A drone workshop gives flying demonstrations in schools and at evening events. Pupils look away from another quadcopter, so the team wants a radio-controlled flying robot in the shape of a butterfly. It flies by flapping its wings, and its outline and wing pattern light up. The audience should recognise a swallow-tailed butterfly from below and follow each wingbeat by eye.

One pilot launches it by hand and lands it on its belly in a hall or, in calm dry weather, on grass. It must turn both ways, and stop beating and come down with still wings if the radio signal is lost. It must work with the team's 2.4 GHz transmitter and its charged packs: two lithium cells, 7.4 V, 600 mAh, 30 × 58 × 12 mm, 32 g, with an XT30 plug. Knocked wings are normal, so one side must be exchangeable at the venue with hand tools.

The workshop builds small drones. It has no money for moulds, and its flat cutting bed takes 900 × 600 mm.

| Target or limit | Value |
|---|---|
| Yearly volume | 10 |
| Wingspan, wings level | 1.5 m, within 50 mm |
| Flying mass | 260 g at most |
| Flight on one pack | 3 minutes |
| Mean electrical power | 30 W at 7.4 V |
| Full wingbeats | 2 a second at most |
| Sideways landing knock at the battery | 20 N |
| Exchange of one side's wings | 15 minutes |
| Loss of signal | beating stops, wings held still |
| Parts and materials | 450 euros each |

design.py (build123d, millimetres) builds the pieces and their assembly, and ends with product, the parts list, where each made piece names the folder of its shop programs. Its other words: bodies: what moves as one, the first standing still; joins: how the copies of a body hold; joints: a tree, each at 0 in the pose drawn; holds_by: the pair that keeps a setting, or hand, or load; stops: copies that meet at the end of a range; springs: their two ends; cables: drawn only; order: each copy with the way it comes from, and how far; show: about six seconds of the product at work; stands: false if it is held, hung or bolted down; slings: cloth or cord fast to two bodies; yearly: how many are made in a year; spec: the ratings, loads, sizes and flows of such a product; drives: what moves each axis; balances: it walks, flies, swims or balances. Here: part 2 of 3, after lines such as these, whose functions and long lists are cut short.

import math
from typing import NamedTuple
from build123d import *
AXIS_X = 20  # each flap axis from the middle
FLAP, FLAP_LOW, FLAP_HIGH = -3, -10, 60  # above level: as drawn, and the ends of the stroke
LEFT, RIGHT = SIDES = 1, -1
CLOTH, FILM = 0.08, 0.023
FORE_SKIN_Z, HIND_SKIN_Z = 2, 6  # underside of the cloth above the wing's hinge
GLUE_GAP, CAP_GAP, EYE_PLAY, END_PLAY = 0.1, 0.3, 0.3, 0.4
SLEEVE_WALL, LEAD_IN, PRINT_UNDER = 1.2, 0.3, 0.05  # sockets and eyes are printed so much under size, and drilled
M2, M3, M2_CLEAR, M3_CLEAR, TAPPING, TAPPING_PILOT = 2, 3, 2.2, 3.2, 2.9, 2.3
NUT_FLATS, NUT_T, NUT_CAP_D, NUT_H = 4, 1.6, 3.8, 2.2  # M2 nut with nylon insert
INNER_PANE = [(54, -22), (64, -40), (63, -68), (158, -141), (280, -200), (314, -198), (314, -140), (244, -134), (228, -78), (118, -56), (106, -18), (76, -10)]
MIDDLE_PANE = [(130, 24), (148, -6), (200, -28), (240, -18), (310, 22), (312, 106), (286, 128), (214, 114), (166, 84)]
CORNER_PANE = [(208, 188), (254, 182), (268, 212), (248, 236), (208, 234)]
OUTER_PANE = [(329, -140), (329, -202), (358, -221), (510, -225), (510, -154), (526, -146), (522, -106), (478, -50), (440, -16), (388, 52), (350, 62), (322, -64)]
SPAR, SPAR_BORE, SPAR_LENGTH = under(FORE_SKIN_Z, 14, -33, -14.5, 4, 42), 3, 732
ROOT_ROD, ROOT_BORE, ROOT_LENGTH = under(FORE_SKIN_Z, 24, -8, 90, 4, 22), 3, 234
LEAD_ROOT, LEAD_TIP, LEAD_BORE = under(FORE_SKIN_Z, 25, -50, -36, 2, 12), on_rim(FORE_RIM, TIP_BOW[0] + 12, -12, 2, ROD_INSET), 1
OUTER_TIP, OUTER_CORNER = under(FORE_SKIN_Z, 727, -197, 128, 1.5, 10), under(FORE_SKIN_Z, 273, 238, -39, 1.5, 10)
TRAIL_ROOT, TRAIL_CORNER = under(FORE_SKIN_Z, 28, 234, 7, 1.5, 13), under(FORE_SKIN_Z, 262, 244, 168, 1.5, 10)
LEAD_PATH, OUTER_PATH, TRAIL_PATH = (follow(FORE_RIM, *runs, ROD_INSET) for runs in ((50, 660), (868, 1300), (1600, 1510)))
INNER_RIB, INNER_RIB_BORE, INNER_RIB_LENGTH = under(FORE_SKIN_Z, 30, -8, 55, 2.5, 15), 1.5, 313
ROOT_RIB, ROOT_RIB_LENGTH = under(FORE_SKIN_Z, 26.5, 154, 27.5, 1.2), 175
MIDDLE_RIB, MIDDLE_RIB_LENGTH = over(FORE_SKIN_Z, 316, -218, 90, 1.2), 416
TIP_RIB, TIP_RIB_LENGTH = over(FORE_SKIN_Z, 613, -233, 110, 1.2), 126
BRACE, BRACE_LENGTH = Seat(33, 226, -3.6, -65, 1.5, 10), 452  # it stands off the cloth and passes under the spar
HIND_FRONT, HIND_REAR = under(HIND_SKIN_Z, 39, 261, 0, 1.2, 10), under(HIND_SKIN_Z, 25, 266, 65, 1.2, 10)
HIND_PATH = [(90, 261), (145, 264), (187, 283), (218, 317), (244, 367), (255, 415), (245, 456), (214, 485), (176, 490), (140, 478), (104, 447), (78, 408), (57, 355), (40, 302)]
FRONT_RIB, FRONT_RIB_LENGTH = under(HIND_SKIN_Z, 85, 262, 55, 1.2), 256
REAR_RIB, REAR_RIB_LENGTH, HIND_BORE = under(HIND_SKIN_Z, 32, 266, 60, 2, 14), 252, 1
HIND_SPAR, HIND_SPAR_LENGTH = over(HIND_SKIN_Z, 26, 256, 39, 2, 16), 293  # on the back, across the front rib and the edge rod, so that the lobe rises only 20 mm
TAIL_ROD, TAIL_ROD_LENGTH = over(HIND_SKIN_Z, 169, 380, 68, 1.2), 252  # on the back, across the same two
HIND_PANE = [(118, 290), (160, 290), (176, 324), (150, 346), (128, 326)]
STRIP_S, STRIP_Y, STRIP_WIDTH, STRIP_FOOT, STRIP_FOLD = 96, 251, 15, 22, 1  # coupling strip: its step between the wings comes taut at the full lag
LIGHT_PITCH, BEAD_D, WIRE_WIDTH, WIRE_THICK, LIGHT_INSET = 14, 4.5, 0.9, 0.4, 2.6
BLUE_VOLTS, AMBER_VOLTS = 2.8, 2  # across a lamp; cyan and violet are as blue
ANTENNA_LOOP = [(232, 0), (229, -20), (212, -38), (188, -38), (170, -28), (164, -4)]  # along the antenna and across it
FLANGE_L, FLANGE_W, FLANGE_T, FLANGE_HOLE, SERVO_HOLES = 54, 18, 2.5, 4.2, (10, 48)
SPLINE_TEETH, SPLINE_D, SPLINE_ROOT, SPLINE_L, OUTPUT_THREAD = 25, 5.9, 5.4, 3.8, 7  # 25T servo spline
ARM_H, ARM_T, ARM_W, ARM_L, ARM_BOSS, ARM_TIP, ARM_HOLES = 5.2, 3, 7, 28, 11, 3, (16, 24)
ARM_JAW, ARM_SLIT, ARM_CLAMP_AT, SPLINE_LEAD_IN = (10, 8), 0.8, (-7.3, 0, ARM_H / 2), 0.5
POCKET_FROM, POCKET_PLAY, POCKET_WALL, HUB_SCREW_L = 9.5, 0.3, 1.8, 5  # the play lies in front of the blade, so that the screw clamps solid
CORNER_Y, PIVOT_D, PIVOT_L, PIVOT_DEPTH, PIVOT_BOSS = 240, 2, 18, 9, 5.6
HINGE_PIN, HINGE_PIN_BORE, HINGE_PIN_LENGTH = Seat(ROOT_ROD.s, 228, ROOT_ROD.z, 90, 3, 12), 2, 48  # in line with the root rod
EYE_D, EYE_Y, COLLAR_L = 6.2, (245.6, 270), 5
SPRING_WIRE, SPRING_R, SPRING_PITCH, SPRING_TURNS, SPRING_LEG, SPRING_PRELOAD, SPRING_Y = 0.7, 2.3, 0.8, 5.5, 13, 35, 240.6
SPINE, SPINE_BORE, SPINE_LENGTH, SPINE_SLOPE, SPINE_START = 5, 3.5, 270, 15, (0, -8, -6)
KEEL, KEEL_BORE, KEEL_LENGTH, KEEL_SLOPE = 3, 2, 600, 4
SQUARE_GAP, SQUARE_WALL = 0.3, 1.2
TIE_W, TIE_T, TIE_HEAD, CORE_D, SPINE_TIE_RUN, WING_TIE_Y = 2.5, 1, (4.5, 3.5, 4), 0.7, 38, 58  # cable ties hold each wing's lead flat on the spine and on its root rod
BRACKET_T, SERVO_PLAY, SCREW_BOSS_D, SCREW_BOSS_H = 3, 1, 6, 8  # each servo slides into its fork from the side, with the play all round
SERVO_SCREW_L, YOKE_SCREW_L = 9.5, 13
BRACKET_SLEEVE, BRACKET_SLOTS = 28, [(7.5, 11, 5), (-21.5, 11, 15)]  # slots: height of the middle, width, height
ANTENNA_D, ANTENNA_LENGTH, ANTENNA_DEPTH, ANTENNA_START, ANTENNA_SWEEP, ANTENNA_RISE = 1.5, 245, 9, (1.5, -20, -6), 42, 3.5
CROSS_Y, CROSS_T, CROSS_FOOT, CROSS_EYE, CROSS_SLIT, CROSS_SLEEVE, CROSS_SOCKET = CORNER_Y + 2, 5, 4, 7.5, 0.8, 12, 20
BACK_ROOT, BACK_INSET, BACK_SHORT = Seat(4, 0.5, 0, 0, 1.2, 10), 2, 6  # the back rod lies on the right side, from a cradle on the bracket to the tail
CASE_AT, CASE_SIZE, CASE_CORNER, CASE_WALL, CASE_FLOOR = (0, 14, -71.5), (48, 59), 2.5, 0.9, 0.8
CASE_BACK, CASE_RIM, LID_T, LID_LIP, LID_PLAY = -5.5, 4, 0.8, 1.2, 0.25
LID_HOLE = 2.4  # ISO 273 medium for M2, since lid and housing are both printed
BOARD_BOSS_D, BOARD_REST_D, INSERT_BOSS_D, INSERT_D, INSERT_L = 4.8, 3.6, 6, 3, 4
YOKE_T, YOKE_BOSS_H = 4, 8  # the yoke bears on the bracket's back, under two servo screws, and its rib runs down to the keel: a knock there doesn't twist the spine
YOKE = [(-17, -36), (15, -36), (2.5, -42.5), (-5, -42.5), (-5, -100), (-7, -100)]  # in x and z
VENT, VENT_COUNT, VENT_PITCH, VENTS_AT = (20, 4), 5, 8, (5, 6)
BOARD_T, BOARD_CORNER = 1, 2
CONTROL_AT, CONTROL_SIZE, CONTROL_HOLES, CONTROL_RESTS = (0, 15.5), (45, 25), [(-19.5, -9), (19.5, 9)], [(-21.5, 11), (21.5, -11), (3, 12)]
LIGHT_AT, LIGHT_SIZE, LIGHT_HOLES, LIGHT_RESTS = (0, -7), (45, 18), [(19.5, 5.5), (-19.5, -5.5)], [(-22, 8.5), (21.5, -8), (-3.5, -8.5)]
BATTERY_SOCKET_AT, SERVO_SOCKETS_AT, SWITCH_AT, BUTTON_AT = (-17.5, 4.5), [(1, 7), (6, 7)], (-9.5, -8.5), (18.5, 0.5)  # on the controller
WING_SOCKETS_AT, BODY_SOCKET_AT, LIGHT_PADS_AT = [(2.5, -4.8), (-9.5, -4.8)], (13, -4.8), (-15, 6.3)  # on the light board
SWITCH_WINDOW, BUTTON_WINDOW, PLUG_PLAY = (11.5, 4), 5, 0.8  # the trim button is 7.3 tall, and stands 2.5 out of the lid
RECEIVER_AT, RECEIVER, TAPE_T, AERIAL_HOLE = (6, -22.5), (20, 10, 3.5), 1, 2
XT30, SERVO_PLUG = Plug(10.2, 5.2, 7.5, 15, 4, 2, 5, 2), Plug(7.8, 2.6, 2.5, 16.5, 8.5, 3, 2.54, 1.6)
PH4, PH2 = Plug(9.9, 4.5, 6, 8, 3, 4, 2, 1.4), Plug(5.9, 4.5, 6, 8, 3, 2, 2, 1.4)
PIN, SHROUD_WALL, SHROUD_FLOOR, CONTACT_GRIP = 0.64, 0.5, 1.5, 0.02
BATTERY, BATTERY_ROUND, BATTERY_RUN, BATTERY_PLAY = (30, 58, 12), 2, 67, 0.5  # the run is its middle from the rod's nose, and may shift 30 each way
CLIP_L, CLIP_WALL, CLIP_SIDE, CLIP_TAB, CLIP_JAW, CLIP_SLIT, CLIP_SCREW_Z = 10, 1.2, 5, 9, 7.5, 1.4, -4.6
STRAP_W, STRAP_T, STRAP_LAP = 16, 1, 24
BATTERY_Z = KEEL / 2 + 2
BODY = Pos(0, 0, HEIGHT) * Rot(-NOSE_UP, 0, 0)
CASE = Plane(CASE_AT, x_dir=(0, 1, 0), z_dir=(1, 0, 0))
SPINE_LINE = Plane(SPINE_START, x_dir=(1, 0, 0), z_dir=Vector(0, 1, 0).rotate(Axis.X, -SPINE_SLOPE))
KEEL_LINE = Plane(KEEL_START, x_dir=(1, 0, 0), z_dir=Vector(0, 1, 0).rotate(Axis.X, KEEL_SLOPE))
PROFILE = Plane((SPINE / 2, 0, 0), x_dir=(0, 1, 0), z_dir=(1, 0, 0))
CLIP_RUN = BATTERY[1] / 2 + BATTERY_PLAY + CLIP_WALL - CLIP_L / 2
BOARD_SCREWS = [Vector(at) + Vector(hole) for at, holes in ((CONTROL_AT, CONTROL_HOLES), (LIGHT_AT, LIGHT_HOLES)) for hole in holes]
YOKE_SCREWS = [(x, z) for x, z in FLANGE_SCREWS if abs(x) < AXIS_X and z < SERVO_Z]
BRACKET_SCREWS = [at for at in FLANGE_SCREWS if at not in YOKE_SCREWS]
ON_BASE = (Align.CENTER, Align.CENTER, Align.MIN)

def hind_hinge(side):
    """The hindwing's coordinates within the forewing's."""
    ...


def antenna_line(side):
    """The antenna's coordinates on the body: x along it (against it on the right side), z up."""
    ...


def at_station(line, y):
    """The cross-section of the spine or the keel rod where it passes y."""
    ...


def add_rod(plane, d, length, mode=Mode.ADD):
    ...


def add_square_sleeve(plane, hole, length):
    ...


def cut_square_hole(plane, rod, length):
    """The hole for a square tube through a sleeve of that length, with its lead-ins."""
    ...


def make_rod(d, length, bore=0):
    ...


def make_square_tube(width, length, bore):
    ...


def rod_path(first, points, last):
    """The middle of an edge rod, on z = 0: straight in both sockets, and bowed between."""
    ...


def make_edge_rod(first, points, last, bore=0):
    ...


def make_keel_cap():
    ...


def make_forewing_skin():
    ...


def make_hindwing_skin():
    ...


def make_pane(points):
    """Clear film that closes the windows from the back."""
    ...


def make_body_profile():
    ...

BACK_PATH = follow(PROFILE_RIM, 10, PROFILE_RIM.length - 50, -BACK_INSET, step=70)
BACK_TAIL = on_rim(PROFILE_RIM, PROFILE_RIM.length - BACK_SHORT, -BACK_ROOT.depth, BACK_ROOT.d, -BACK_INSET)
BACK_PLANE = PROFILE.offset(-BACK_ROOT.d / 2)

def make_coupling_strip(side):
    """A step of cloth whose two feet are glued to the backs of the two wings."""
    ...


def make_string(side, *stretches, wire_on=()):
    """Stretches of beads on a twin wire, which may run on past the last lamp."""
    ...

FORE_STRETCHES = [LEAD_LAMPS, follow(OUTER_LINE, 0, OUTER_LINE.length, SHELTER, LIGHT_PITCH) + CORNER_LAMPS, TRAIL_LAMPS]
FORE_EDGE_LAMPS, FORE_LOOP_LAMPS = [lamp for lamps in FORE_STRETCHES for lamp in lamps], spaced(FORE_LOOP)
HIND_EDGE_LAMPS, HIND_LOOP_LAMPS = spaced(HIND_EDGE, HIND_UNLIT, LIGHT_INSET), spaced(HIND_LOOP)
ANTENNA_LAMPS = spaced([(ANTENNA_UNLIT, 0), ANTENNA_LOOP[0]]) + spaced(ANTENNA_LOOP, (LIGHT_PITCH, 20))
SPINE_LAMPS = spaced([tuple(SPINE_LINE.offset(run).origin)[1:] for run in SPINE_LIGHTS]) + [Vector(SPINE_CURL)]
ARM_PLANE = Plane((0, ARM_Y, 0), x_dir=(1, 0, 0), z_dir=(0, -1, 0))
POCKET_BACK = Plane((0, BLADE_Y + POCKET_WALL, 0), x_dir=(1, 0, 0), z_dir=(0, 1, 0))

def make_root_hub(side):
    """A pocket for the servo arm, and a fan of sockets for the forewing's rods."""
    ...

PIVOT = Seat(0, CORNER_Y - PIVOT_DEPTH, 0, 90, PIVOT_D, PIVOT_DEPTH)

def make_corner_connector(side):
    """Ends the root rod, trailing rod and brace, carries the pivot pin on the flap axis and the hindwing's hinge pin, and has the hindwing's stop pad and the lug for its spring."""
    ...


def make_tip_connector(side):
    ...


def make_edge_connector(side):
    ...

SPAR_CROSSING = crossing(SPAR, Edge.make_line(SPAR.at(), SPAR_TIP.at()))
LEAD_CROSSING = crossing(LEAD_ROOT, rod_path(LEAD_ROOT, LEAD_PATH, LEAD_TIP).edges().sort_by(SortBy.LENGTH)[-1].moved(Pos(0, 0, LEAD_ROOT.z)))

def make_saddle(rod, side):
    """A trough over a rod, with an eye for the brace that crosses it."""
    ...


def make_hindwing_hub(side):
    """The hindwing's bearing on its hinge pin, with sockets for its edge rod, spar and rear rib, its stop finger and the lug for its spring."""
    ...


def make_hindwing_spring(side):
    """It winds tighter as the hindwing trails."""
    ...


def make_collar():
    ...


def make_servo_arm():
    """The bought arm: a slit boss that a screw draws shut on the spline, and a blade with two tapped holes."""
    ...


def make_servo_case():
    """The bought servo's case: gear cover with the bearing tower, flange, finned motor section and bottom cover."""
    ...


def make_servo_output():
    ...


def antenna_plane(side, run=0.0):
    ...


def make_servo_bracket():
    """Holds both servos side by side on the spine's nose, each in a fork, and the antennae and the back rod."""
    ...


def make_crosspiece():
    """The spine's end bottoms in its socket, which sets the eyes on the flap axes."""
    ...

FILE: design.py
def make_board_housing():
    """An open box for the boards and the receiver, which also ties the keel rod to the servo bracket."""
    on_keel, yoke_face = at_station(KEEL_LINE, CASE_AT[1]), Plane.XZ.offset(-BRACKET_T)
    bottom = CASE_AT[2] - CASE_SIZE[1] / 2 + CASE_WALL
    keel_sleeve = CASE_SIZE[0] - 2 * CASE_CORNER - 2
    rests = [Vector(at) + Vector(p) for at, points in ((CONTROL_AT, CONTROL_RESTS), (LIGHT_AT, LIGHT_RESTS)) for p in points]
    with BuildPart() as housing:
        with BuildSketch(CASE.offset(CASE_BACK)):
            RectangleRounded(*CASE_SIZE, CASE_CORNER)
        extrude(amount=CASE_RIM - CASE_BACK)
        fillet(housing.faces().sort_by(Axis.X)[0].edges(), CASE_FLOOR)
        with BuildSketch(yoke_face):
            Polygon(*YOKE[::-1], align=None)
            SlotCenterPoint((0, YOKE_SCREWS[0][1]), YOKE_SCREWS[0], SCREW_BOSS_D)
        extrude(amount=-YOKE_T)
        with BuildSketch(yoke_face):
            with Locations(*YOKE_SCREWS):
                Circle(SCREW_BOSS_D / 2)
        extrude(amount=-YOKE_BOSS_H)
        with Locations(*(yoke_face.shift_origin((x, BRACKET_T, z)) for x, z in YOKE_SCREWS)):
            CounterSinkHole(TAPPING_PILOT / 2, TAPPING / 2 + 0.1, counter_sink_angle=90)
        with Locations((on_keel.origin.X, CASE_AT[1], bottom)):
            Box(KEEL - 1, keel_sleeve - 2, bottom - on_keel.origin.Z, align=(Align.CENTER, Align.CENTER, Align.MAX))
        add_square_sleeve(on_keel, KEEL + SQUARE_GAP, keel_sleeve)
        cut_square_hole(on_keel, KEEL, keel_sleeve)
        with BuildSketch(CASE.offset(CASE_BACK + CASE_FLOOR)):
            RectangleRounded(*(v - 2 * CASE_WALL for v in CASE_SIZE), CASE_CORNER - CASE_WALL)
        extrude(amount=CASE_RIM - CASE_BACK, mode=Mode.SUBTRACT)
        with BuildSketch(CASE.offset(CASE_BACK + CASE_FLOOR)):
            with Locations(*BOARD_SCREWS):
                Circle(INSERT_BOSS_D / 2)
            with Locations(*rests):
                Circle(BOARD_REST_D / 2)
            Rectangle(*(v - CASE_WALL for v in CASE_SIZE), mode=Mode.INTERSECT)
        extrude(amount=-BOARD_T - CASE_BACK - CASE_FLOOR)
        with BuildSketch(CASE.offset(CASE_BACK)):
            with Locations(*BOARD_SCREWS):
                Circle(INSERT_D / 2)
            with Locations(VENTS_AT), GridLocations(0, VENT_PITCH, 1, VENT_COUNT):
                SlotOverall(*VENT)
        extrude(amount=-BOARD_T - CASE_BACK, mode=Mode.SUBTRACT)
        add_rod(Plane(CASE.from_local_coords((0, RECEIVER_AT[1], CASE_BACK + CASE_FLOOR + TAPE_T + RECEIVER[2] / 2)), z_dir=(0, 1, 0)), AERIAL_HOLE, CASE_SIZE[0], Mode.SUBTRACT)
    return housing.part


# Each plug on a board: its place in the housing, and its sizes
BATTERY_PLUG_AT = Pos(CONTROL_AT) * Pos(BATTERY_SOCKET_AT) * Rot(0, 0, 90)
SERVO_PLUGS_AT = [Pos(CONTROL_AT) * Pos(at) * Rot(0, 0, 90) for at in SERVO_SOCKETS_AT]
WING_PLUGS_AT = [Pos(LIGHT_AT) * Pos(at) for at in WING_SOCKETS_AT]
BODY_PLUG_AT = Pos(LIGHT_AT) * Pos(BODY_SOCKET_AT)
PLUGS = [(BATTERY_PLUG_AT, XT30), *((at, SERVO_PLUG) for at in SERVO_PLUGS_AT), *((at, PH4) for at in WING_PLUGS_AT), (BODY_PLUG_AT, PH2)]


def make_housing_lid():
    """Its posts hold the boards down; plugs, switch and trim button stand out through it."""
    inside = [v - 2 * CASE_WALL - 2 * LID_PLAY for v in CASE_SIZE]
    with BuildPart() as lid:
        with BuildSketch(Plane.XY.offset(CASE_RIM)):
            RectangleRounded(*CASE_SIZE, CASE_CORNER)
        extrude(amount=LID_T)
        chamfer(lid.faces().sort_by(Axis.Z)[-1].edges(), LEAD_IN)
        with BuildSketch(Plane.XY.offset(CASE_RIM)):
            RectangleRounded(*inside, CASE_CORNER - CASE_WALL)
            RectangleRounded(*(v - 2 * CASE_WALL for v in inside), CASE_CORNER - 2 * CASE_WALL, mode=Mode.SUBTRACT)
        extrude(amount=-LID_LIP)
        chamfer(lid.faces().sort_by(Axis.Z)[0].outer_wire().edges(), LEAD_IN)
        with BuildSketch():
            with Locations(*BOARD_SCREWS):
                Circle(BOARD_BOSS_D / 2)
        extrude(amount=CASE_RIM)
        with BuildSketch():
            with Locations(*BOARD_SCREWS):
                Circle(LID_HOLE / 2)
            for at, plug in PLUGS:
                with Locations(at):
                    Rectangle(plug.length + PLUG_PLAY, plug.width + PLUG_PLAY)
            with Locations(Vector(CONTROL_AT) + Vector(SWITCH_AT)):
                RectangleRounded(*SWITCH_WINDOW, 0.5)
            with Locations(Vector(CONTROL_AT) + Vector(BUTTON_AT)):
                Circle(BUTTON_WINDOW / 2)
        extrude(amount=CASE_RIM + LID_T, mode=Mode.SUBTRACT)
    return lid.part


CLIP_WIDTH = KEEL + SQUARE_GAP + 2 * SQUARE_WALL


def make_battery_clip():
    """Cradles one end of the battery; a screw draws its slit eye shut on the keel rod."""
    half, top = BATTERY[0] / 2 + BATTERY_PLAY, BATTERY_Z + CLIP_SIDE
    side = [(0, BATTERY_Z), (half, BATTERY_Z), (half, top - 2 * LEAD_IN), (half + LEAD_IN, top), (half + CLIP_WALL, top), (half + CLIP_WALL, BATTERY_Z - CLIP_WALL),
            (CLIP_WIDTH / 2, BATTERY_Z - CLIP_WALL - 0.6), (CLIP_WIDTH / 2, -CLIP_JAW), (0, -CLIP_JAW)]
    with BuildPart() as clip:
        with BuildSketch(Plane.XZ):
            Polygon(*side, align=None)
            mirror(about=Plane.YZ)
            Rectangle(CLIP_SLIT, CLIP_JAW, align=(Align.CENTER, Align.MAX), mode=Mode.SUBTRACT)
        extrude(amount=CLIP_L / 2, both=True)
        with Locations((0, -CLIP_L / 2, BATTERY_Z)):
            Box(CLIP_TAB, CLIP_WALL, CLIP_SIDE, align=(Align.CENTER, Align.MIN, Align.MIN))
        cut_square_hole(Plane.XZ, KEEL - GLUE_GAP, CLIP_L)
        add_rod(Plane((-CLIP_WIDTH / 2, 0, CLIP_SCREW_Z), z_dir=(1, 0, 0)), M2_CLEAR, CLIP_WIDTH, Mode.SUBTRACT)
    return clip.part


def make_strap():
    """Hook-and-loop tape, drawn tight round the battery and the keel rod, with its lap on top."""
    half, low, high = BATTERY[0] / 2 - BATTERY_ROUND, BATTERY_Z + BATTERY_ROUND, BATTERY_Z + BATTERY[2] - BATTERY_ROUND
    with BuildSketch() as inside:
        Polygon((0, 0), (half, low), (half, high), (-half, high), (-half, low), align=None)
        offset(amount=BATTERY_ROUND)
    with BuildPart() as strap:
        with BuildSketch(Plane.XZ):
            add(inside.sketch)
            offset(amount=STRAP_T)
            with Locations((0, high + BATTERY_ROUND)):
                Rectangle(STRAP_LAP, 2 * STRAP_T, align=(Align.CENTER, Align.MIN))
            add(inside.sketch, mode=Mode.SUBTRACT)
        extrude(amount=STRAP_W / 2, both=True)
    return strap.part


def make_tie(width, height, corners):
    """A cable tie, drawn tight on a rod and the leads beside it; corners are the radii on its upper side, and its head is below."""
    with BuildSketch() as inside:
        Rectangle(width, height)
        fillet(inside.vertices().group_by(Axis.Y)[-1], corners)
        fillet(inside.vertices().group_by(Axis.Y)[0], CORE_D)
    with BuildPart() as tie:
        with BuildSketch():
            add(inside.sketch)
            offset(amount=TIE_T)
            add(inside.sketch, mode=Mode.SUBTRACT)
        extrude(amount=TIE_W / 2, both=True)
        with Locations((0, -height / 2, 0)):
            Box(*TIE_HEAD, align=(Align.CENTER, Align.MAX, Align.CENTER))
    return tie.part


# Electrics

def make_board(size, holes):
    with BuildPart() as board:
        with BuildSketch():
            RectangleRounded(*size, BOARD_CORNER)
            with Locations(*holes):
                Circle(M2_CLEAR / 2, mode=Mode.SUBTRACT)
        extrude(amount=BOARD_T)
    return board.part


def make_controller_board():
    return make_board(CONTROL_SIZE, CONTROL_HOLES)


def make_light_board():
    return make_board(LIGHT_SIZE, LIGHT_HOLES)


def make_receiver_tape():
    with BuildPart() as tape:
        with BuildSketch():
            RectangleRounded(RECEIVER[0] - 2, RECEIVER[1] - 1, 1)
        extrude(amount=TAPE_T)
    return tape.part


def make_pack(size, radius):
    """A battery or receiver in its shrink sleeve."""
    with BuildPart() as pack:
        Box(*size, align=ON_BASE)
        fillet(pack.edges(), radius)
    return pack.part


def add_keyed(kind, start, end, inset=0.0, mode=Mode.ADD):
    """A plug's section, whose two cut corners key it in a shrouded socket. A servo's header has no shroud, but its plus is the middle pin, so a reversed plug does no harm."""
    with BuildSketch(Plane.XY.offset(start)) as section:
        Rectangle(kind.length - 2 * inset, kind.width - 2 * inset)
        chamfer(section.vertices().group_by(Axis.Y)[-1], kind.width / 5)
    extrude(section.sketch, amount=end - start, mode=mode)


def add_poles(kind, width, start, end, mode=Mode.ADD):
    """A square pin or cavity at each pole."""
    with Locations((0, 0, start)), GridLocations(kind.pitch, 0, kind.poles, 1):
        Box(width, width, end - start, align=ON_BASE, mode=mode)


def make_socket(kind):
    with BuildPart() as socket:
        add_keyed(kind, 0, kind.socket_h)
        add_keyed(kind, SHROUD_FLOOR, kind.socket_h, SHROUD_WALL, Mode.SUBTRACT)
    return socket.part


def make_plug(kind):
    with BuildPart() as plug:
        add_keyed(kind, kind.socket_h, kind.pair_h)
        add_keyed(kind, SHROUD_FLOOR, kind.socket_h, SHROUD_WALL - CONTACT_GRIP / 2)
        add_poles(kind, kind.cavity, kind.contact_h, kind.pair_h, Mode.SUBTRACT)
    return plug.part


def make_servo_header(kind=SERVO_PLUG):
    with BuildPart() as header:
        Box(kind.poles * kind.pitch, kind.pitch, kind.socket_h, align=ON_BASE)
        add_poles(kind, PIN, 0, kind.socket_h, Mode.SUBTRACT)
    return header.part


def make_header_pin():
    with BuildPart() as pin:
        Box(PIN, PIN, SERVO_PLUG.contact_h, align=ON_BASE)
    return pin.part


def make_servo_plug(kind=SERVO_PLUG):
    with BuildPart() as plug:
        add_keyed(kind, kind.socket_h, kind.pair_h)
        add_poles(kind, PIN - CONTACT_GRIP, kind.socket_h, kind.contact_h, Mode.SUBTRACT)
        add_poles(kind, kind.cavity, kind.contact_h, kind.pair_h, Mode.SUBTRACT)
    return plug.part


# Standard parts

def make_screw(d, length, head_d, head_h, key, button=False):
    with BuildPart() as screw:
        Cylinder(head_d / 2, head_h, align=ON_BASE)
        top = screw.edges().sort_by(Axis.Z)[-1]
        fillet(top, head_h * (0.8 if button else 0.1))
        Cylinder(d / 2, length, align=(Align.CENTER, Align.CENTER, Align.MAX))
        chamfer(screw.edges().sort_by(Axis.Z)[0], d / 8)
        with BuildSketch(Plane.XY.offset(head_h)):
            RegularPolygon(key / 2, 6, major_radius=False)
        extrude(amount=-0.6 * head_h, mode=Mode.SUBTRACT)
    return screw.part


def make_tapping_screw(length, head_d=5.5, head_h=2.4, point_l=2.3):
    with BuildPart() as screw:
        Cylinder(head_d / 2, head_h, align=ON_BASE)
        fillet(screw.edges().sort_by(Axis.Z)[-1], head_h / 2)
        Cylinder(TAPPING / 2, length - point_l, align=(Align.CENTER, Align.CENTER, Align.MAX))
        with Locations((0, 0, -length)):
            Cone(0.3, TAPPING / 2, point_l, align=ON_BASE)
        with Locations((0, 0, head_h)), PolarLocations(0, 2, angular_range=180):
            Box(head_d / 2, 0.7, head_h, mode=Mode.SUBTRACT)
    return screw.part


def make_nut():
    with BuildPart() as nut:
        with BuildSketch():
            RegularPolygon(NUT_FLATS / 2, 6, major_radius=False)
        extrude(amount=NUT_T)
        add_rod(Plane.XY, NUT_CAP_D, NUT_H)
        add_rod(Plane.XY, M2, NUT_H, Mode.SUBTRACT)
    return nut.part


def make_insert():
    with BuildPart() as insert:
        with BuildSketch():
            Circle(INSERT_D / 2)
            Circle(M2 / 2, mode=Mode.SUBTRACT)
        extrude(amount=-INSERT_L)
    return insert.part


def make_dowel():
    with BuildPart() as dowel:
        Cylinder(PIVOT_D / 2, PIVOT_L, align=ON_BASE)
        chamfer(dowel.edges().filter_by(GeomType.CIRCLE), 0.2)
    return dowel.part


# Where the copies go

AXIS = {side: BODY * Pos(side * AXIS_X, 0, 0) for side in SIDES}
FORE = {side: AXIS[side] * Rot(0, -side * FLAP, 0) for side in SIDES}
HIND = {side: FORE[side] * hind_hinge(side) for side in SIDES}
ARM = {side: FORE[side] * ARM_PLANE.location * Rot(0, 0, 90 - side * 90) for side in SIDES}
ON_SPRING = {side: FORE[side] * Pos(side * ROOT_ROD.s, SPRING_Y, ROOT_ROD.z) for side in SIDES}
ANTENNA = {side: BODY * antenna_line(side) for side in SIDES}
IN_CASE = BODY * CASE.location
ON_KEEL = BODY * Pos(KEEL_LINE.offset(BATTERY_RUN).origin) * Rot(KEEL_SLOPE, 0, 0)
CLIPS = [ON_KEEL * Rot(0, 0, turn) * Pos(0, -CLIP_RUN, 0) for turn in (0, 180)]
RECEIVER_PLACE = IN_CASE * Pos(*RECEIVER_AT, CASE_BACK + CASE_FLOOR + TAPE_T)
SPINE_LIGHTS_PLACE = BODY * PROFILE.offset(CLOTH).location * Rot(0, 180, 0)
SPINE_TIE = BODY * SPINE_LINE.offset(SPINE_TIE_RUN).location * Rot(0, 0, 180)
WING_TIE = {side: FORE[side] * Pos(side * ROOT_ROD.s, WING_TIE_Y, ROOT_ROD.z - CORE_D / 2) * Rot(90, 0, 0) for side in SIDES}


def seated(wing, seat, piece):
    """A straight rod in its seat on both wings."""
    return [wing[side] * seat.mirrored(side).plane().location * piece for side in SIDES]


def laid(wing, z, thickness, piece):
    """A flat piece on both wings; the right one is the same piece turned over."""
    return [wing[LEFT] * Pos(0, 0, z) * piece, wing[RIGHT] * Pos(0, 0, z + thickness) * Rot(0, 180, 0) * piece]


if __name__ == "__main__":
    servo_screw, yoke_screw = make_tapping_screw(SERVO_SCREW_L), make_tapping_screw(YOKE_SCREW_L)
    arm_screw, hub_screw = (make_screw(M3, length, 5.7, 1.65, 2, button=True) for length in (6, HUB_SCREW_L))
    short_m2, lid_screw, insert = make_screw(M2, 8, 3.8, 2, 1.5), make_screw(M2, 10, 3.8, 2, 1.5), make_insert()
    servo_case, servo_output, servo_arm = make_servo_case(), make_servo_output(), make_servo_arm()
    wing_tie = make_tie(ROOT_ROD.d, ROOT_ROD.d + CORE_D, ROOT_ROD.d / 2 - GLUE_GAP)
    clip, nut, collar, antenna = make_battery_clip(), make_nut(), make_collar(), make_rod(ANTENNA_D, ANTENNA_LENGTH)
    header, pin, servo_plug, wing_socket, wing_plug = make_servo_header(), make_header_pin(), make_servo_plug(), make_socket(PH4), make_plug(PH4)
    loop_end = [Vector(ANTENNA_LOOP[-1])]
    assembly = Compound(children=[
        BODY * SPINE_LINE.location * make_square_tube(SPINE, SPINE_LENGTH, SPINE_BORE),  # Spine-1
        BODY * KEEL_LINE.location * make_square_tube(KEEL, KEEL_LENGTH, KEEL_BORE),  # Keel rod-1
        BODY * KEEL_LINE.location * make_keel_cap(),  # Keel cap-1
        BODY * make_servo_bracket(),  # Servo bracket-1
        BODY * make_crosspiece(),  # Crosspiece-1
        BODY * PROFILE.location * make_body_profile(),  # Body profile-1
        BODY * BACK_PLANE.location * make_edge_rod(BACK_ROOT, BACK_PATH, BACK_TAIL),  # Back rod-1
        SPINE_TIE * make_tie(SPINE + 2 * CORE_D, SPINE, CORE_D),  # Spine tie-1
        SPINE_LIGHTS_PLACE * make_string(RIGHT, SPINE_LAMPS),  # Spine lights-1
        *[BODY * antenna_plane(side).location * antenna for side in SIDES],  # Antenna
        ANTENNA[LEFT] * Pos(0, 0, -ANTENNA_D / 2) * make_string(LEFT, ANTENNA_LAMPS, wire_on=loop_end),  # Left antenna lights-1
        ANTENNA[RIGHT] * Pos(0, 0, -ANTENNA_D / 2) * make_string(RIGHT, ANTENNA_LAMPS, wire_on=loop_end),  # Right antenna lights-1
        *[AXIS[side] * servo_case for side in SIDES],  # Servo case
        *[BODY * Pos(x, -FLANGE_T, z) * Rot(90, 0, 0) * servo_screw for x, z in BRACKET_SCREWS],  # Servo screw
        *[BODY * Pos(x, -FLANGE_T, z) * Rot(90, 0, 0) * yoke_screw for x, z in YOKE_SCREWS],  # Yoke screw
        *[ARM[side] * servo_output for side in SIDES],  # Servo output
        *[ARM[side] * servo_arm for side in SIDES],  # Servo arm
        *[ARM[side] * Pos(0, 0, ARM_H) * arm_screw for side in SIDES],  # Arm screw
        *[ARM[side] * Pos(ARM_CLAMP_AT) * Pos(0, ARM_JAW[1] / 2, 0) * Rot(-90, 0, 0) * short_m2 for side in SIDES],  # Arm clamp screw
        BODY * make_board_housing(),  # Board housing-1
        IN_CASE * make_housing_lid(),  # Housing lid-1
        *[IN_CASE * Pos(at) * Pos(0, 0, CASE_RIM + LID_T) * lid_screw for at in BOARD_SCREWS],  # Lid screw
        *[IN_CASE * Pos(at) * Pos(0, 0, -BOARD_T) * insert for at in BOARD_SCREWS],  # Lid insert
        IN_CASE * Pos(*CONTROL_AT, -BOARD_T) * make_controller_board(),  # Controller board-1
        IN_CASE * Pos(*LIGHT_AT, -BOARD_T) * make_light_board(),  # Light board-1
        RECEIVER_PLACE * Pos(0, 0, -TAPE_T) * make_receiver_tape(),  # Receiver tape-1
        RECEIVER_PLACE * make_pack(RECEIVER, 0.8),  # Receiver-1
        IN_CASE * BATTERY_PLUG_AT * make_socket(XT30),  # Battery socket-1
        IN_CASE * BATTERY_PLUG_AT * make_plug(XT30),  # Battery plug-1
        *[IN_CASE * at * header for at in SERVO_PLUGS_AT],  # Servo header
        *[IN_CASE * at * pole * pin for at in SERVO_PLUGS_AT for pole in GridLocations(SERVO_PLUG.pitch, 0, SERVO_PLUG.poles, 1)],  # Header pin
        *[IN_CASE * at * servo_plug for at in SERVO_PLUGS_AT],  # Servo plug
        *[IN_CASE * at * wing_socket for at in WING_PLUGS_AT],  # Wing light socket
        *[IN_CASE * at * wing_plug for at in WING_PLUGS_AT],  # Wing light plug
        IN_CASE * BODY_PLUG_AT * make_socket(PH2),  # Body light socket-1
        IN_CASE * BODY_PLUG_AT * make_plug(PH2),  # Body light plug-1
        ON_KEEL * Pos(0, 0, BATTERY_Z) * make_pack(BATTERY, BATTERY_ROUND),  # Battery-1
        ON_KEEL * make_strap(),  # Strap-1
        *[at * clip for at in CLIPS],  # Battery clip
        *[at * Pos(CLIP_WIDTH / 2, 0, CLIP_SCREW_Z) * Rot(0, 90, 0) * short_m2 for at in CLIPS],  # Clip screw
        *[at * Pos(-CLIP_WIDTH / 2, 0, CLIP_SCREW_Z) * Rot(0, -90, 0) * nut for at in CLIPS],  # Clip nut
        FORE[LEFT] * make_root_hub(LEFT),  # Left root hub-1
        FORE[RIGHT] * make_root_hub(RIGHT),  # Right root hub-1
        *[FORE[side] * POCKET_BACK.location * Pos(side * ARM_HOLES[0], 0, 0) * hub_screw for side in SIDES],  # Hub screw
        *seated(FORE, SPAR, make_rod(SPAR.d, SPAR_LENGTH, SPAR_BORE)),  # Main spar
        *seated(FORE, ROOT_ROD, make_rod(ROOT_ROD.d, ROOT_LENGTH, ROOT_BORE)),  # Root rod
        *[WING_TIE[side] * wing_tie for side in SIDES],  # Wing tie
        *seated(FORE, HINGE_PIN, make_rod(HINGE_PIN.d, HINGE_PIN_LENGTH, HINGE_PIN_BORE)),  # Hinge pin
        *seated(FORE, BRACE, make_rod(BRACE.d, BRACE_LENGTH)),  # Brace
        *seated(FORE, INNER_RIB, make_rod(INNER_RIB.d, INNER_RIB_LENGTH, INNER_RIB_BORE)),  # Inner rib
        *seated(FORE, ROOT_RIB, make_rod(ROOT_RIB.d, ROOT_RIB_LENGTH)),  # Root rib
        *seated(FORE, MIDDLE_RIB, make_rod(MIDDLE_RIB.d, MIDDLE_RIB_LENGTH)),  # Middle rib
        *seated(FORE, TIP_RIB, make_rod(TIP_RIB.d, TIP_RIB_LENGTH)),  # Tip rib
        *seated(FORE, PIVOT, make_dowel()),  # Pivot pin
        *laid(FORE, LEAD_ROOT.z, 0, make_edge_rod(LEAD_ROOT, LEAD_PATH, LEAD_TIP, LEAD_BORE)),  # Leading edge rod
        *laid(FORE, OUTER_TIP.z, 0, make_edge_rod(OUTER_TIP, OUTER_PATH, OUTER_CORNER)),  # Outer edge rod
        *laid(FORE, TRAIL_ROOT.z, 0, make_edge_rod(TRAIL_ROOT, TRAIL_PATH, TRAIL_CORNER)),  # Trailing edge rod
        FORE[LEFT] * make_corner_connector(LEFT),  # Left corner connector-1
        FORE[RIGHT] * make_corner_connector(RIGHT),  # Right corner connector-1
        FORE[LEFT] * make_tip_connector(LEFT),  # Left tip connector-1
        FORE[RIGHT] * make_tip_connector(RIGHT),  # Right tip connector-1
        FORE[LEFT] * make_edge_connector(LEFT),  # Left edge connector-1
        FORE[RIGHT] * make_edge_connector(RIGHT),  # Right edge connector-1
        FORE[LEFT] * make_saddle(SPAR_CROSSING, LEFT),  # Left spar saddle-1
        FORE[RIGHT] * make_saddle(SPAR_CROSSING, RIGHT),  # Right spar saddle-1
        FORE[LEFT] * make_saddle(LEAD_CROSSING, LEFT),  # Left edge saddle-1
        FORE[RIGHT] * make_saddle(LEAD_CROSSING, RIGHT),  # Right edge saddle-1
        *[FORE[side] * Pos(side * ROOT_ROD.s, EYE_Y[1] + END_PLAY, ROOT_ROD.z) * collar for side in SIDES],  # Collar
        *laid(FORE, FORE_SKIN_Z, CLOTH, make_forewing_skin()),  # Forewing skin
        *laid(FORE, FORE_SKIN_Z + CLOTH, FILM, make_pane(INNER_PANE)),  # Inner pane
        *laid(FORE, FORE_SKIN_Z + CLOTH, FILM, make_pane(MIDDLE_PANE)),  # Middle pane
        *laid(FORE, FORE_SKIN_Z + CLOTH, FILM, make_pane(CORNER_PANE)),  # Corner pane
        *laid(FORE, FORE_SKIN_Z + CLOTH, FILM, make_pane(OUTER_PANE)),  # Outer pane
        FORE[LEFT] * Pos(0, 0, FORE_SKIN_Z) * make_string(LEFT, *FORE_STRETCHES),  # Left forewing edge lights-1
        FORE[RIGHT] * Pos(0, 0, FORE_SKIN_Z) * make_string(RIGHT, *FORE_STRETCHES),  # Right forewing edge lights-1
        FORE[LEFT] * Pos(0, 0, FORE_SKIN_Z) * make_string(LEFT, FORE_LOOP_LAMPS),  # Left forewing loop lights-1
        FORE[RIGHT] * Pos(0, 0, FORE_SKIN_Z) * make_string(RIGHT, FORE_LOOP_LAMPS),  # Right forewing loop lights-1
        FORE[LEFT] * Pos(STRIP_S, STRIP_Y, FORE_SKIN_Z + CLOTH) * make_coupling_strip(LEFT),  # Left coupling strip-1
        FORE[RIGHT] * Pos(-STRIP_S, STRIP_Y, FORE_SKIN_Z + CLOTH) * make_coupling_strip(RIGHT),  # Right coupling strip-1
        ON_SPRING[LEFT] * make_hindwing_spring(LEFT),  # Left hindwing spring-1
        ON_SPRING[RIGHT] * make_hindwing_spring(RIGHT),  # Right hindwing spring-1
        HIND[LEFT] * make_hindwing_hub(LEFT),  # Left hindwing hub-1
        HIND[RIGHT] * make_hindwing_hub(RIGHT),  # Right hindwing hub-1
        *laid(HIND, HIND_FRONT.z, 0, make_edge_rod(HIND_FRONT, HIND_PATH, HIND_REAR)),  # Hindwing edge rod
        *seated(HIND, FRONT_RIB, make_rod(FRONT_RIB.d, FRONT_RIB_LENGTH)),  # Front rib
        *seated(HIND, REAR_RIB, make_rod(REAR_RIB.d, REAR_RIB_LENGTH, HIND_BORE)),  # Rear rib
        *seated(HIND, HIND_SPAR, make_rod(HIND_SPAR.d, HIND_SPAR_LENGTH, HIND_BORE)),  # Hindwing spar
        *seated(HIND, TAIL_ROD, make_rod(TAIL_ROD.d, TAIL_ROD_LENGTH)),  # Tail rod
        *laid(HIND, HIND_SKIN_Z, CLOTH, make_hindwing_skin()),  # Hindwing skin

        *laid(HIND, HIND_SKIN_Z + CLOTH, FILM, make_pane(HIND_PANE)),  # Hindwing pane
        HIND[LEFT] * Pos(0, 0, HIND_SKIN_Z) * make_string(LEFT, HIND_EDGE_LAMPS),  # Left hindwing edge lights-1
        HIND[RIGHT] * Pos(0, 0, HIND_SKIN_Z) * make_string(RIGHT, HIND_EDGE_LAMPS),  # Right hindwing edge lights-1
        HIND[LEFT] * Pos(0, 0, HIND_SKIN_Z) * make_string(LEFT, HIND_LOOP_LAMPS),  # Left hindwing loop lights-1
        HIND[RIGHT] * Pos(0, 0, HIND_SKIN_Z) * make_string(RIGHT, HIND_LOOP_LAMPS),  # Right hindwing loop lights-1
    ])


# The product

NAME = {LEFT: "Left", RIGHT: "Right"}
NUMBER = {LEFT: 1, RIGHT: 2}
FORE_BODY, HIND_BODY = ({side: f"{NAME[side].lower()} {wing}" for side in SIDES} for wing in ("forewing", "hindwing"))
DENSITY, LAMP_GRAMS = {"carbon fibre": 1.55e-3, "glass fibre": 2e-3}, 0.02  # g/mm3; one lamp with its wire
BLACK_NYLON, WING_BLUE, RED = "#17171a plastic", "#4a72cf plastic", "#b02018"


def point(place, *xyz):
    return list((place * Pos(*xyz)).position)


def way(place, *xyz):
    return list(((place * Pos(*xyz)).position - place.position).normalized())


def copy(piece, side):
    """The name of a piece's copy on that side; a piece that is written in lower case has a left and a right form."""
    return f"{piece}-{NUMBER[side]}" if piece[0].isupper() else f"{NAME[side]} {piece}-1"


def copies(piece, side, count):
    return [f"{piece}-{(NUMBER[side] - 1) * count + k + 1}" for k in range(count)]


def stock(kind, area, length, fibre="carbon fibre", made_by="pultruded", **more):
    return {"bought": f"{made_by} {fibre} {kind}, {length:.0f} long", "material": fibre, "finish": "#1b1b1d plastic", "grams": round(area * length * DENSITY[fibre], 2), **more}


def rod(seat, length, bore=0, **more):
    kind = f"tube {seat.d} x {bore}" if bore else f"rod {seat.d}"
    return stock(kind, math.pi / 4 * (seat.d**2 - bore**2), length, **more)


def edge_rod(first, points, last, bore=0, **more):
    return rod(first, rod_path(first, points, last).length, bore, flexible=True, **more)


def lights(colour, finish, lamps):
    return {"bought": f"LED light string, {colour}, {AMBER_VOLTS if colour == 'amber' else BLUE_VOLTS} V, {len(lamps)} lamps of 1.5 mA", "material": "resin", "finish": f"{finish} plastic", "grams": round(len(lamps) * LAMP_GRAMS, 2), "flexible": True}


def made(name, material, finish, **more):
    return {name: {"folder": name.lower().replace(" ", "_"), "material": material, "finish": finish, **more}}


def part(name, finish, grams):
    return {"bought": name, "material": "PA6", "finish": f"{finish} plastic", "grams": grams}


SERVO = "low-profile brushless digital servo 7.4 V, 2.9 N m, 125 rpm, 180 deg of travel, current limit set to 4.5 A, stall cut-out, steel gears, two ball bearings, magnetic encoder, 25T"
TIE = f"nylon cable tie {TIE_W} x 60"
HEADER = "pin header 1 x 3, 2.54 pitch"
FORE_FITTINGS = ["root hub", "corner connector", "tip connector", "edge connector", "spar saddle", "edge saddle"]
HIND_FITTINGS = ["hindwing hub"]
FORE_PANES = ["Inner pane", "Middle pane", "Corner pane", "Outer pane"]
STRINGS = {"forewing edge lights": ("blue", "#8fd0ff", FORE_EDGE_LAMPS), "forewing loop lights": ("cyan", "#9ff4ff", FORE_LOOP_LAMPS), "hindwing edge lights": ("violet", "#d2a8ff", HIND_EDGE_LAMPS),
           "hindwing loop lights": ("violet", "#d2a8ff", HIND_LOOP_LAMPS), "antenna lights": ("amber", "#ffcf7a", ANTENNA_LAMPS)}

pieces = {
    **made("Servo bracket", "PA12", BLACK_NYLON), **made("Crosspiece", "PA12", "white plastic"), **made("Board housing", "PA12", BLACK_NYLON), **made("Housing lid", "PA12", BLACK_NYLON),
    **made("Battery clip", "PA12", BLACK_NYLON), **made("Collar", "PA12", BLACK_NYLON),
    **{name: piece for side in SIDES for fitting in FORE_FITTINGS + HIND_FITTINGS for name, piece in made(f"{NAME[side]} {fitting}", "PA12", BLACK_NYLON).items()},
    **made("Forewing skin", "fabric", WING_BLUE), **made("Hindwing skin", "fabric", WING_BLUE),
    **{name: piece for side in SIDES for name, piece in (made(f"{NAME[side]} coupling strip", "fabric", WING_BLUE) | made(f"{NAME[side]} hindwing spring", "spring steel", "steel")).items()},
    **{name: piece for pane in (*FORE_PANES, "Hindwing pane") for name, piece in made(pane, "PET", "clear", flexible=True).items()},
    **made("Body profile", "fabric", "#1b1c3a plastic"), **made("Receiver tape", "foam", "grey plastic"),
    **made("Controller board", "FR4", "green"), **made("Light board", "FR4", "green"),
    "Spine": stock(f"square tube {SPINE} x {SPINE}, bore {SPINE_BORE}", SPINE**2 - math.pi / 4 * SPINE_BORE**2, SPINE_LENGTH),
    "Keel rod": stock(f"square tube {KEEL} x {KEEL}, bore {KEEL_BORE}", KEEL**2 - math.pi / 4 * KEEL_BORE**2, KEEL_LENGTH),
    "Keel cap": {"bought": f"rubber end cap for {KEEL} mm rod", "material": "rubber", "finish": "black rubber", "grams": 0.2},
    "Antenna": stock(f"rod {ANTENNA_D}", math.pi / 4 * ANTENNA_D**2, ANTENNA_LENGTH),
    "Main spar": rod(SPAR, SPAR_LENGTH, SPAR_BORE), "Root rod": rod(ROOT_ROD, ROOT_LENGTH, ROOT_BORE, made_by="roll-wrapped 45 deg"), "Brace": rod(BRACE, BRACE_LENGTH),
    "Inner rib": rod(INNER_RIB, INNER_RIB_LENGTH, INNER_RIB_BORE), "Root rib": rod(ROOT_RIB, ROOT_RIB_LENGTH), "Middle rib": rod(MIDDLE_RIB, MIDDLE_RIB_LENGTH), "Tip rib": rod(TIP_RIB, TIP_RIB_LENGTH),
    "Hinge pin": rod(HINGE_PIN, HINGE_PIN_LENGTH, HINGE_PIN_BORE), "Hindwing spar": rod(HIND_SPAR, HIND_SPAR_LENGTH, HIND_BORE),
    "Front rib": rod(FRONT_RIB, FRONT_RIB_LENGTH), "Rear rib": rod(REAR_RIB, REAR_RIB_LENGTH, HIND_BORE), "Tail rod": rod(TAIL_ROD, TAIL_ROD_LENGTH),
    "Back rod": edge_rod(BACK_ROOT, BACK_PATH, BACK_TAIL),
    "Leading edge rod": edge_rod(LEAD_ROOT, LEAD_PATH, LEAD_TIP, LEAD_BORE), "Outer edge rod": edge_rod(OUTER_TIP, OUTER_PATH, OUTER_CORNER),
    "Trailing edge rod": edge_rod(TRAIL_ROOT, TRAIL_PATH, TRAIL_CORNER), "Hindwing edge rod": edge_rod(HIND_FRONT, HIND_PATH, HIND_REAR, fibre="glass fibre"),
    **{f"{NAME[side]} {name}": lights(*string) for side in SIDES for name, string in STRINGS.items()}, "Spine lights": lights("amber", "#ffcf7a", SPINE_LAMPS),
    "Servo case": {"bought": SERVO, "material": "aluminium 6061-T6", "finish": "#26262a paint", "grams": 44},
    "Servo output": {"bought": SERVO, "material": "steel C45", "finish": "steel", "grams": 3,
                     "threads": [{"male": False, "d": M3, "pitch": 0.5, "from": [0, 0, SPLINE_L], "to": [0, 0, SPLINE_L - OUTPUT_THREAD]}]},
    "Servo arm": {"bought": f"clamping aluminium horn for a 25T spline, M3 holes at {ARM_HOLES[0]} and {ARM_HOLES[1]}", "material": "aluminium 6061-T6", "finish": "black anodised aluminium", "grams": 2.7,
                  "threads": [*({"male": False, "d": M3, "pitch": 0.5, "from": [s, 0, ARM_H - ARM_T], "to": [s, 0, ARM_H]} for s in ARM_HOLES),
                              {"male": False, "d": M2, "pitch": 0.4, "from": point(Pos(ARM_CLAMP_AT), 0, -ARM_SLIT / 2, 0), "to": point(Pos(ARM_CLAMP_AT), 0, -ARM_JAW[1] / 2, 0)}]},
    "Strap": {"bought": f"hook-and-loop strap {STRAP_W} x 120", "material": "fabric", "finish": "black rubber", "grams": 0.8},
    "Spine tie": part(TIE, "white", 0.1), "Wing tie": part(TIE, "black", 0.1),
    "Battery": {"bought": "lithium polymer battery 2S 7.4 V 600 mAh 30C, with XT30 and balance leads", "finish": "#202024 plastic", "grams": 32},  # its balance lead is not drawn
    "Receiver": {"bought": "2.4 GHz radio control receiver, 3.3 V, PPM output, with failsafe", "finish": "#303034 plastic", "grams": 1.5},
    "Battery socket": part("XT30UPB-M board connector, 15 A", "#e0b020", 0.7), "Battery plug": part("XT30U-F plug, 15 A", "#e0b020", 0.8),
    "Servo header": part(HEADER, "black", 0.05), "Header pin": {"bought": HEADER, "material": "brass C260", "finish": "brass", "grams": 0.04},
    "Servo plug": part("servo plug, 3 poles, 2.54 pitch", "black", 0.3),
    "Wing light socket": part("JST B4B-PH-K socket", "white", 0.2), "Wing light plug": part("JST PHR-4 plug", "white", 0.15),
    "Body light socket": part("JST B2B-PH-K socket", "white", 0.1), "Body light plug": part("JST PHR-2 plug", "white", 0.1),
    "Servo screw": {"bought": f"TAPPING {TAPPING}x{SERVO_SCREW_L}"}, "Yoke screw": {"bought": f"TAPPING {TAPPING}x{YOKE_SCREW_L}"},
    "Arm screw": {"bought": "ISO7380 M3x6"}, "Arm clamp screw": {"bought": "ISO4762 M2x8"}, "Hub screw": {"bought": f"ISO7380 M3x{HUB_SCREW_L}"},
    "Lid screw": {"bought": "ISO4762 M2x10"}, "Lid insert": {"bought": f"INSERT M2x{INSERT_L}"}, "Clip screw": {"bought": "ISO4762 M2x8"}, "Clip nut": {"bought": "ISO10511 M2"},
    "Pivot pin": {"bought": f"ISO2338 {PIVOT_D}x{PIVOT_L}"},
}

FORE_PIECES = [*FORE_FITTINGS, "Servo output", "Servo arm", "Arm screw", "Arm clamp screw", "Hub screw", "Main spar", "Root rod", "Wing tie", "Hinge pin", "Brace", "Inner rib", "Root rib", "Middle rib", "Tip rib",
               "Pivot pin", "Leading edge rod", "Outer edge rod", "Trailing edge rod", "Collar", "Forewing skin", *FORE_PANES, "forewing edge lights", "forewing loop lights", "coupling strip", "hindwing spring"]
HIND_PIECES = [*HIND_FITTINGS, "Hindwing edge rod", "Hindwing spar", "Front rib", "Rear rib", "Tail rod", "Hindwing skin", "Hindwing pane", "hindwing edge lights", "hindwing loop lights"]
GLUED_ON_EACH_SIDE = {
    "root hub": ["Servo arm", "Main spar", "Leading edge rod", "Inner rib", "Root rod"],
    "corner connector": ["Root rod", "Hinge pin", "Trailing edge rod", "Brace", "Pivot pin"],
    "tip connector": ["Main spar", "Leading edge rod", "Outer edge rod"],
    "edge connector": ["Outer edge rod", "Trailing edge rod"],
    "spar saddle": ["Main spar", "Brace"],
    "edge saddle": ["Leading edge rod", "Brace"],
    "Collar": ["Hinge pin"],
    "Forewing skin": ["Main spar", "Root rod", "Leading edge rod", "Outer edge rod", "Trailing edge rod", "Inner rib", "Root rib", "Middle rib", "Tip rib", "tip connector", "edge connector", "spar saddle",
                      "edge saddle", *FORE_PANES, "forewing edge lights", "forewing loop lights", "coupling strip"],
    "hindwing hub": ["Hindwing edge rod", "Hindwing spar", "Rear rib"],
    "Hindwing skin": ["Hindwing edge rod", "Hindwing spar", "Front rib", "Rear rib", "Tail rod", "Hindwing pane", "hindwing edge lights", "hindwing loop lights", "coupling strip"],
    "Antenna": ["antenna lights"],
}
GLUED_ON_THE_BODY = {
    "Spine-1": ["Servo bracket-1", "Crosspiece-1", "Body profile-1"],
    "Keel rod-1": ["Keel cap-1", "Board housing-1", "Crosspiece-1", "Body profile-1"],
    "Back rod-1": ["Servo bracket-1", "Crosspiece-1", "Body profile-1"],
    "Servo bracket-1": ["Antenna-1", "Antenna-2"],
    "Body profile-1": ["Spine lights-1"],
    "Receiver tape-1": ["Board housing-1", "Receiver-1"],
}
INSERTS = copies("Lid insert", LEFT, len(BOARD_SCREWS))
PINS = {side: copies("Header pin", side, SERVO_PLUG.poles) for side in SIDES}
# Each board, what is soldered to it, and the plug on that; their legs end at the board's face
PLUGGED = [("Controller board-1", ["Battery socket-1"], "Battery plug-1"), ("Light board-1", ["Body light socket-1"], "Body light plug-1"),
           *(("Controller board-1", PINS[side], copy("Servo plug", side)) for side in SIDES),
           *(("Light board-1", [copy("Wing light socket", side)], copy("Wing light plug", side)) for side in SIDES)]
joins = [
    *([copy(a, side), copy(b, side), "glue"] for side in SIDES for a, others in GLUED_ON_EACH_SIDE.items() for b in others),
    *([a, b, "glue"] for a, others in GLUED_ON_THE_BODY.items() for b in others),
    *([copy(screw, side), copy("Servo arm", side), "glue"] for side in SIDES for screw in ("Hub screw", "Arm clamp screw")),  # removable thread locker
    *([copy("Arm screw", side), copy("Servo output", side), "glue"] for side in SIDES),  # removable thread locker
    *([board, socket, "solder"] for board, sockets, _ in PLUGGED for socket in sockets),
    *([socket, plug, "press"] for _, sockets, plug in PLUGGED for socket in sockets),  # plugs are held by their sprung contacts and come off by hand
    *([f"Battery clip-{k}", "Keel rod-1", "clamp"] for k in (1, 2)), *([copy("Servo arm", side), copy("Servo output", side), "clamp"] for side in SIDES),
    *([insert, "Board housing-1", "press"] for insert in INSERTS),
    *(["Strap-1", held, "tie"] for held in ("Battery-1", "Keel rod-1")),
    ["Spine tie-1", "Spine-1", "tie"], *([copy("Wing tie", side), copy("Root rod", side), "tie"] for side in SIDES),
]


def put(names, place=None, direction=None, travel=20):
    step = {"put": [names] if isinstance(names, str) else list(names)}
    return {**step, "from": way(place, *direction), "travel": travel} if place else step


def path(names, place, *moves):
    return {"put": [names], "path": [list(Vector(way(place, *move)) * Vector(move).length) for move in moves]}


def tied(name):
    return {"put": [name], "in_place": "tied"}


def wing_steps(side):
    """One side's forewing and hindwing are built up on the table, and go onto the servo as one.

    Each skin is taped flat and is the jig: the forewing's edge rods follow its cut edge, the other rods and the saddles the guide lines printed with its pattern.
    All are glued along both sides under weights, and into the rods that they meet. An edge rod is sprung in end by end, here in one move
    """
    fore, hind, name = FORE[side], HIND[side], NAME[side].lower()
    own = lambda *names: [copy(piece, side) for piece in names]
    into = lambda piece, wing, seat, travel=25: put(own(piece), wing, seat.mirrored(side).way, travel)
    up, down, aft = (0, 0, 1), (0, 0, -1), (0, 1, 0)
    hindwing = [
        put(own("hindwing hub")), into("Rear rib", hind, REAR_RIB), put(own("Hindwing skin"), hind, up), into("Hindwing edge rod", hind, HIND_REAR),
        put(own("Front rib", "hindwing edge lights", "hindwing loop lights"), hind, down), into("Hindwing spar", hind, HIND_SPAR), put(own("Hindwing pane", "Tail rod"), hind, up),
    ]
    steps = [
        put(own("root hub")), put(own("Servo arm"), fore, (-side, 0, 0), ARM_L), put(own("Hub screw"), fore, aft),
        into("Main spar", fore, SPAR, SPAR.depth + 10), into("Inner rib", fore, INNER_RIB), into("Root rod", fore, ROOT_ROD, ROOT_ROD.depth + 10),
        put(own("corner connector"), fore, aft, 30), into("Pivot pin", fore, PIVOT), into("Hinge pin", fore, HINGE_PIN), put(own("Forewing skin"), fore, up),
        into("Leading edge rod", fore, LEAD_ROOT), into("Trailing edge rod", fore, TRAIL_ROOT), put(own("Outer edge rod", "Root rib"), fore, down),
        put(own("tip connector", "edge connector", "spar saddle", "edge saddle"), fore, down), put(own("forewing edge lights", "forewing loop lights"), fore, down),
        into("Brace", fore, BRACE, BRACE_LENGTH + 10), put(own(*FORE_PANES, "Middle rib", "Tip rib"), fore, up), tied(copy("Wing tie", side)),
        put(own("hindwing spring"), fore, aft, 45), {"group": f"{name} hindwing", "steps": hindwing}, put(f"@{name} hindwing", fore, aft, 55),
        put(own("Collar"), fore, aft), put(own("coupling strip"), fore, up),
    ]
    return [{"group": f"{name} wings", "steps": steps}, path(f"@{name} wings", fore, (0, -9, 0), (side * 80, 0, 0)),
            put(own("Arm screw"), fore, (0, -1, 0)), put(own("Arm clamp screw"), ARM[side], (0, 1, 0))]


def board_steps(board, *connectors):
    steps = [put(f"{board}-1"), *(put(connector, IN_CASE, (0, 0, 1)) for connector in connectors)]
    return [{"group": board.lower(), "steps": steps}, put(f"@{board.lower()}", IN_CASE, (0, 0, 1))]


FORWARD, OUT_OF_CASE = (0, -1, 0), (0, 0, 1)
order = [
    put("Spine-1"), put("Servo bracket-1", BODY, -SPINE_LINE.z_dir, BRACKET_SLEEVE + 10), put("Crosspiece-1", BODY, SPINE_LINE.z_dir, CROSS_SOCKET + 10),
    {"group": "housing", "steps": [put("Board housing-1"), put(INSERTS, IN_CASE, OUT_OF_CASE)]}, put("@housing", BODY, (0, 1, 0)),
    *(put([copy("Servo case", side), copy("Servo output", side)], BODY, (side, 0, 0), 30) for side in SIDES),
    put([*copies("Servo screw", LEFT, len(BRACKET_SCREWS)), *copies("Yoke screw", LEFT, len(YOKE_SCREWS))], BODY, FORWARD), put("Keel rod-1", BODY, KEEL_LINE.z_dir, 400),
    put("Receiver tape-1", IN_CASE, OUT_OF_CASE), put("Receiver-1", IN_CASE, OUT_OF_CASE),
    *board_steps("Controller board", "Battery socket-1", *([copy("Servo header", side), *PINS[side]] for side in SIDES)),
    *board_steps("Light board", "Body light socket-1", *(copy("Wing light socket", side) for side in SIDES)),
    put("Housing lid-1", IN_CASE, OUT_OF_CASE), put(copies("Lid screw", LEFT, len(BOARD_SCREWS)), IN_CASE, OUT_OF_CASE),
    put([plug for _, _, plug in PLUGGED[1:]], IN_CASE, OUT_OF_CASE),
    {"group": "profile", "steps": [put("Body profile-1"), put("Back rod-1", BODY, (-1, 0, 0))]}, put("@profile", BODY, (0, 0, 1), 130), put("Spine lights-1", BODY, (1, 0, 0)),
    *wing_steps(LEFT), *wing_steps(RIGHT), tied("Spine tie-1"),
    *(put(copy("Antenna", side), ANTENNA[side], (side, 0, 0)) for side in SIDES), *(put(copy("antenna lights", side), ANTENNA[side], (0, 0, -1)) for side in SIDES),
    *(step for k in (2, 1) for step in (put(f"Battery clip-{k}", ON_KEEL, FORWARD, 110), put(f"Clip nut-{k}", CLIPS[k - 1], (-1, 0, 0)), put(f"Clip screw-{k}", CLIPS[k - 1], (1, 0, 0)))),
    put("Keel cap-1", ON_KEEL, FORWARD), put("Battery-1", ON_KEEL, (0, 0, 1)), tied("Strap-1"), put("Battery plug-1", IN_CASE, OUT_OF_CASE),
]


class Run(NamedTuple):
    """Points of a lead on one body; at a plug or under a cable tie its cores lie a pitch apart, along the place's x."""

    body: str
    place: Location
    points: list
    pitch: float = 0


def lead(d, colours, *runs):
    """A cable for each core; they lie side by side."""
    stations = [(run, Vector(point(run.place, *p))) for run in runs for p in run.points]
    places = [p for _, p in stations]
    ways = [((p - a).normalized() + (b - p).normalized() if a != p != b else b - a).normalized() for a, p, b in zip([places[0], *places], places, [*places[1:], places[-1]])]
    across, cores = ways[0].cross(Vector(way(runs[0].place, 0, 0, 1))), [[] for _ in colours]
    for (run, p), w in zip(stations, ways):
        across = Vector(way(run.place, 1, 0, 0)) if run.pitch else (across - w * across.dot(w)).normalized()
        for k, core in enumerate(cores):
            core.append([run.body, list(p + across * (k - (len(cores) - 1) / 2) * (run.pitch or d)), list(w)])
    return [{"d": d, "finish": f"{colour} rubber", "through": core} for colour, core in zip(colours, cores)]


def twin(*runs):
    return lead(0.4, ["black", "black"], *runs)


def on_body(*points, place=BODY):
    return Run("body", place, points)


def from_plug(place, kind):
    """The straight piece of a lead, from its crimped contacts out of the plug."""
    return Run("body", IN_CASE * place, [(0, 0, h) for h in (kind.contact_h, kind.pair_h, kind.pair_h + 2)], kind.pitch)


def lamp(lamps, k, skin_z):
    return lamps[k].X, lamps[k].Y, skin_z - BEAD_D / 2
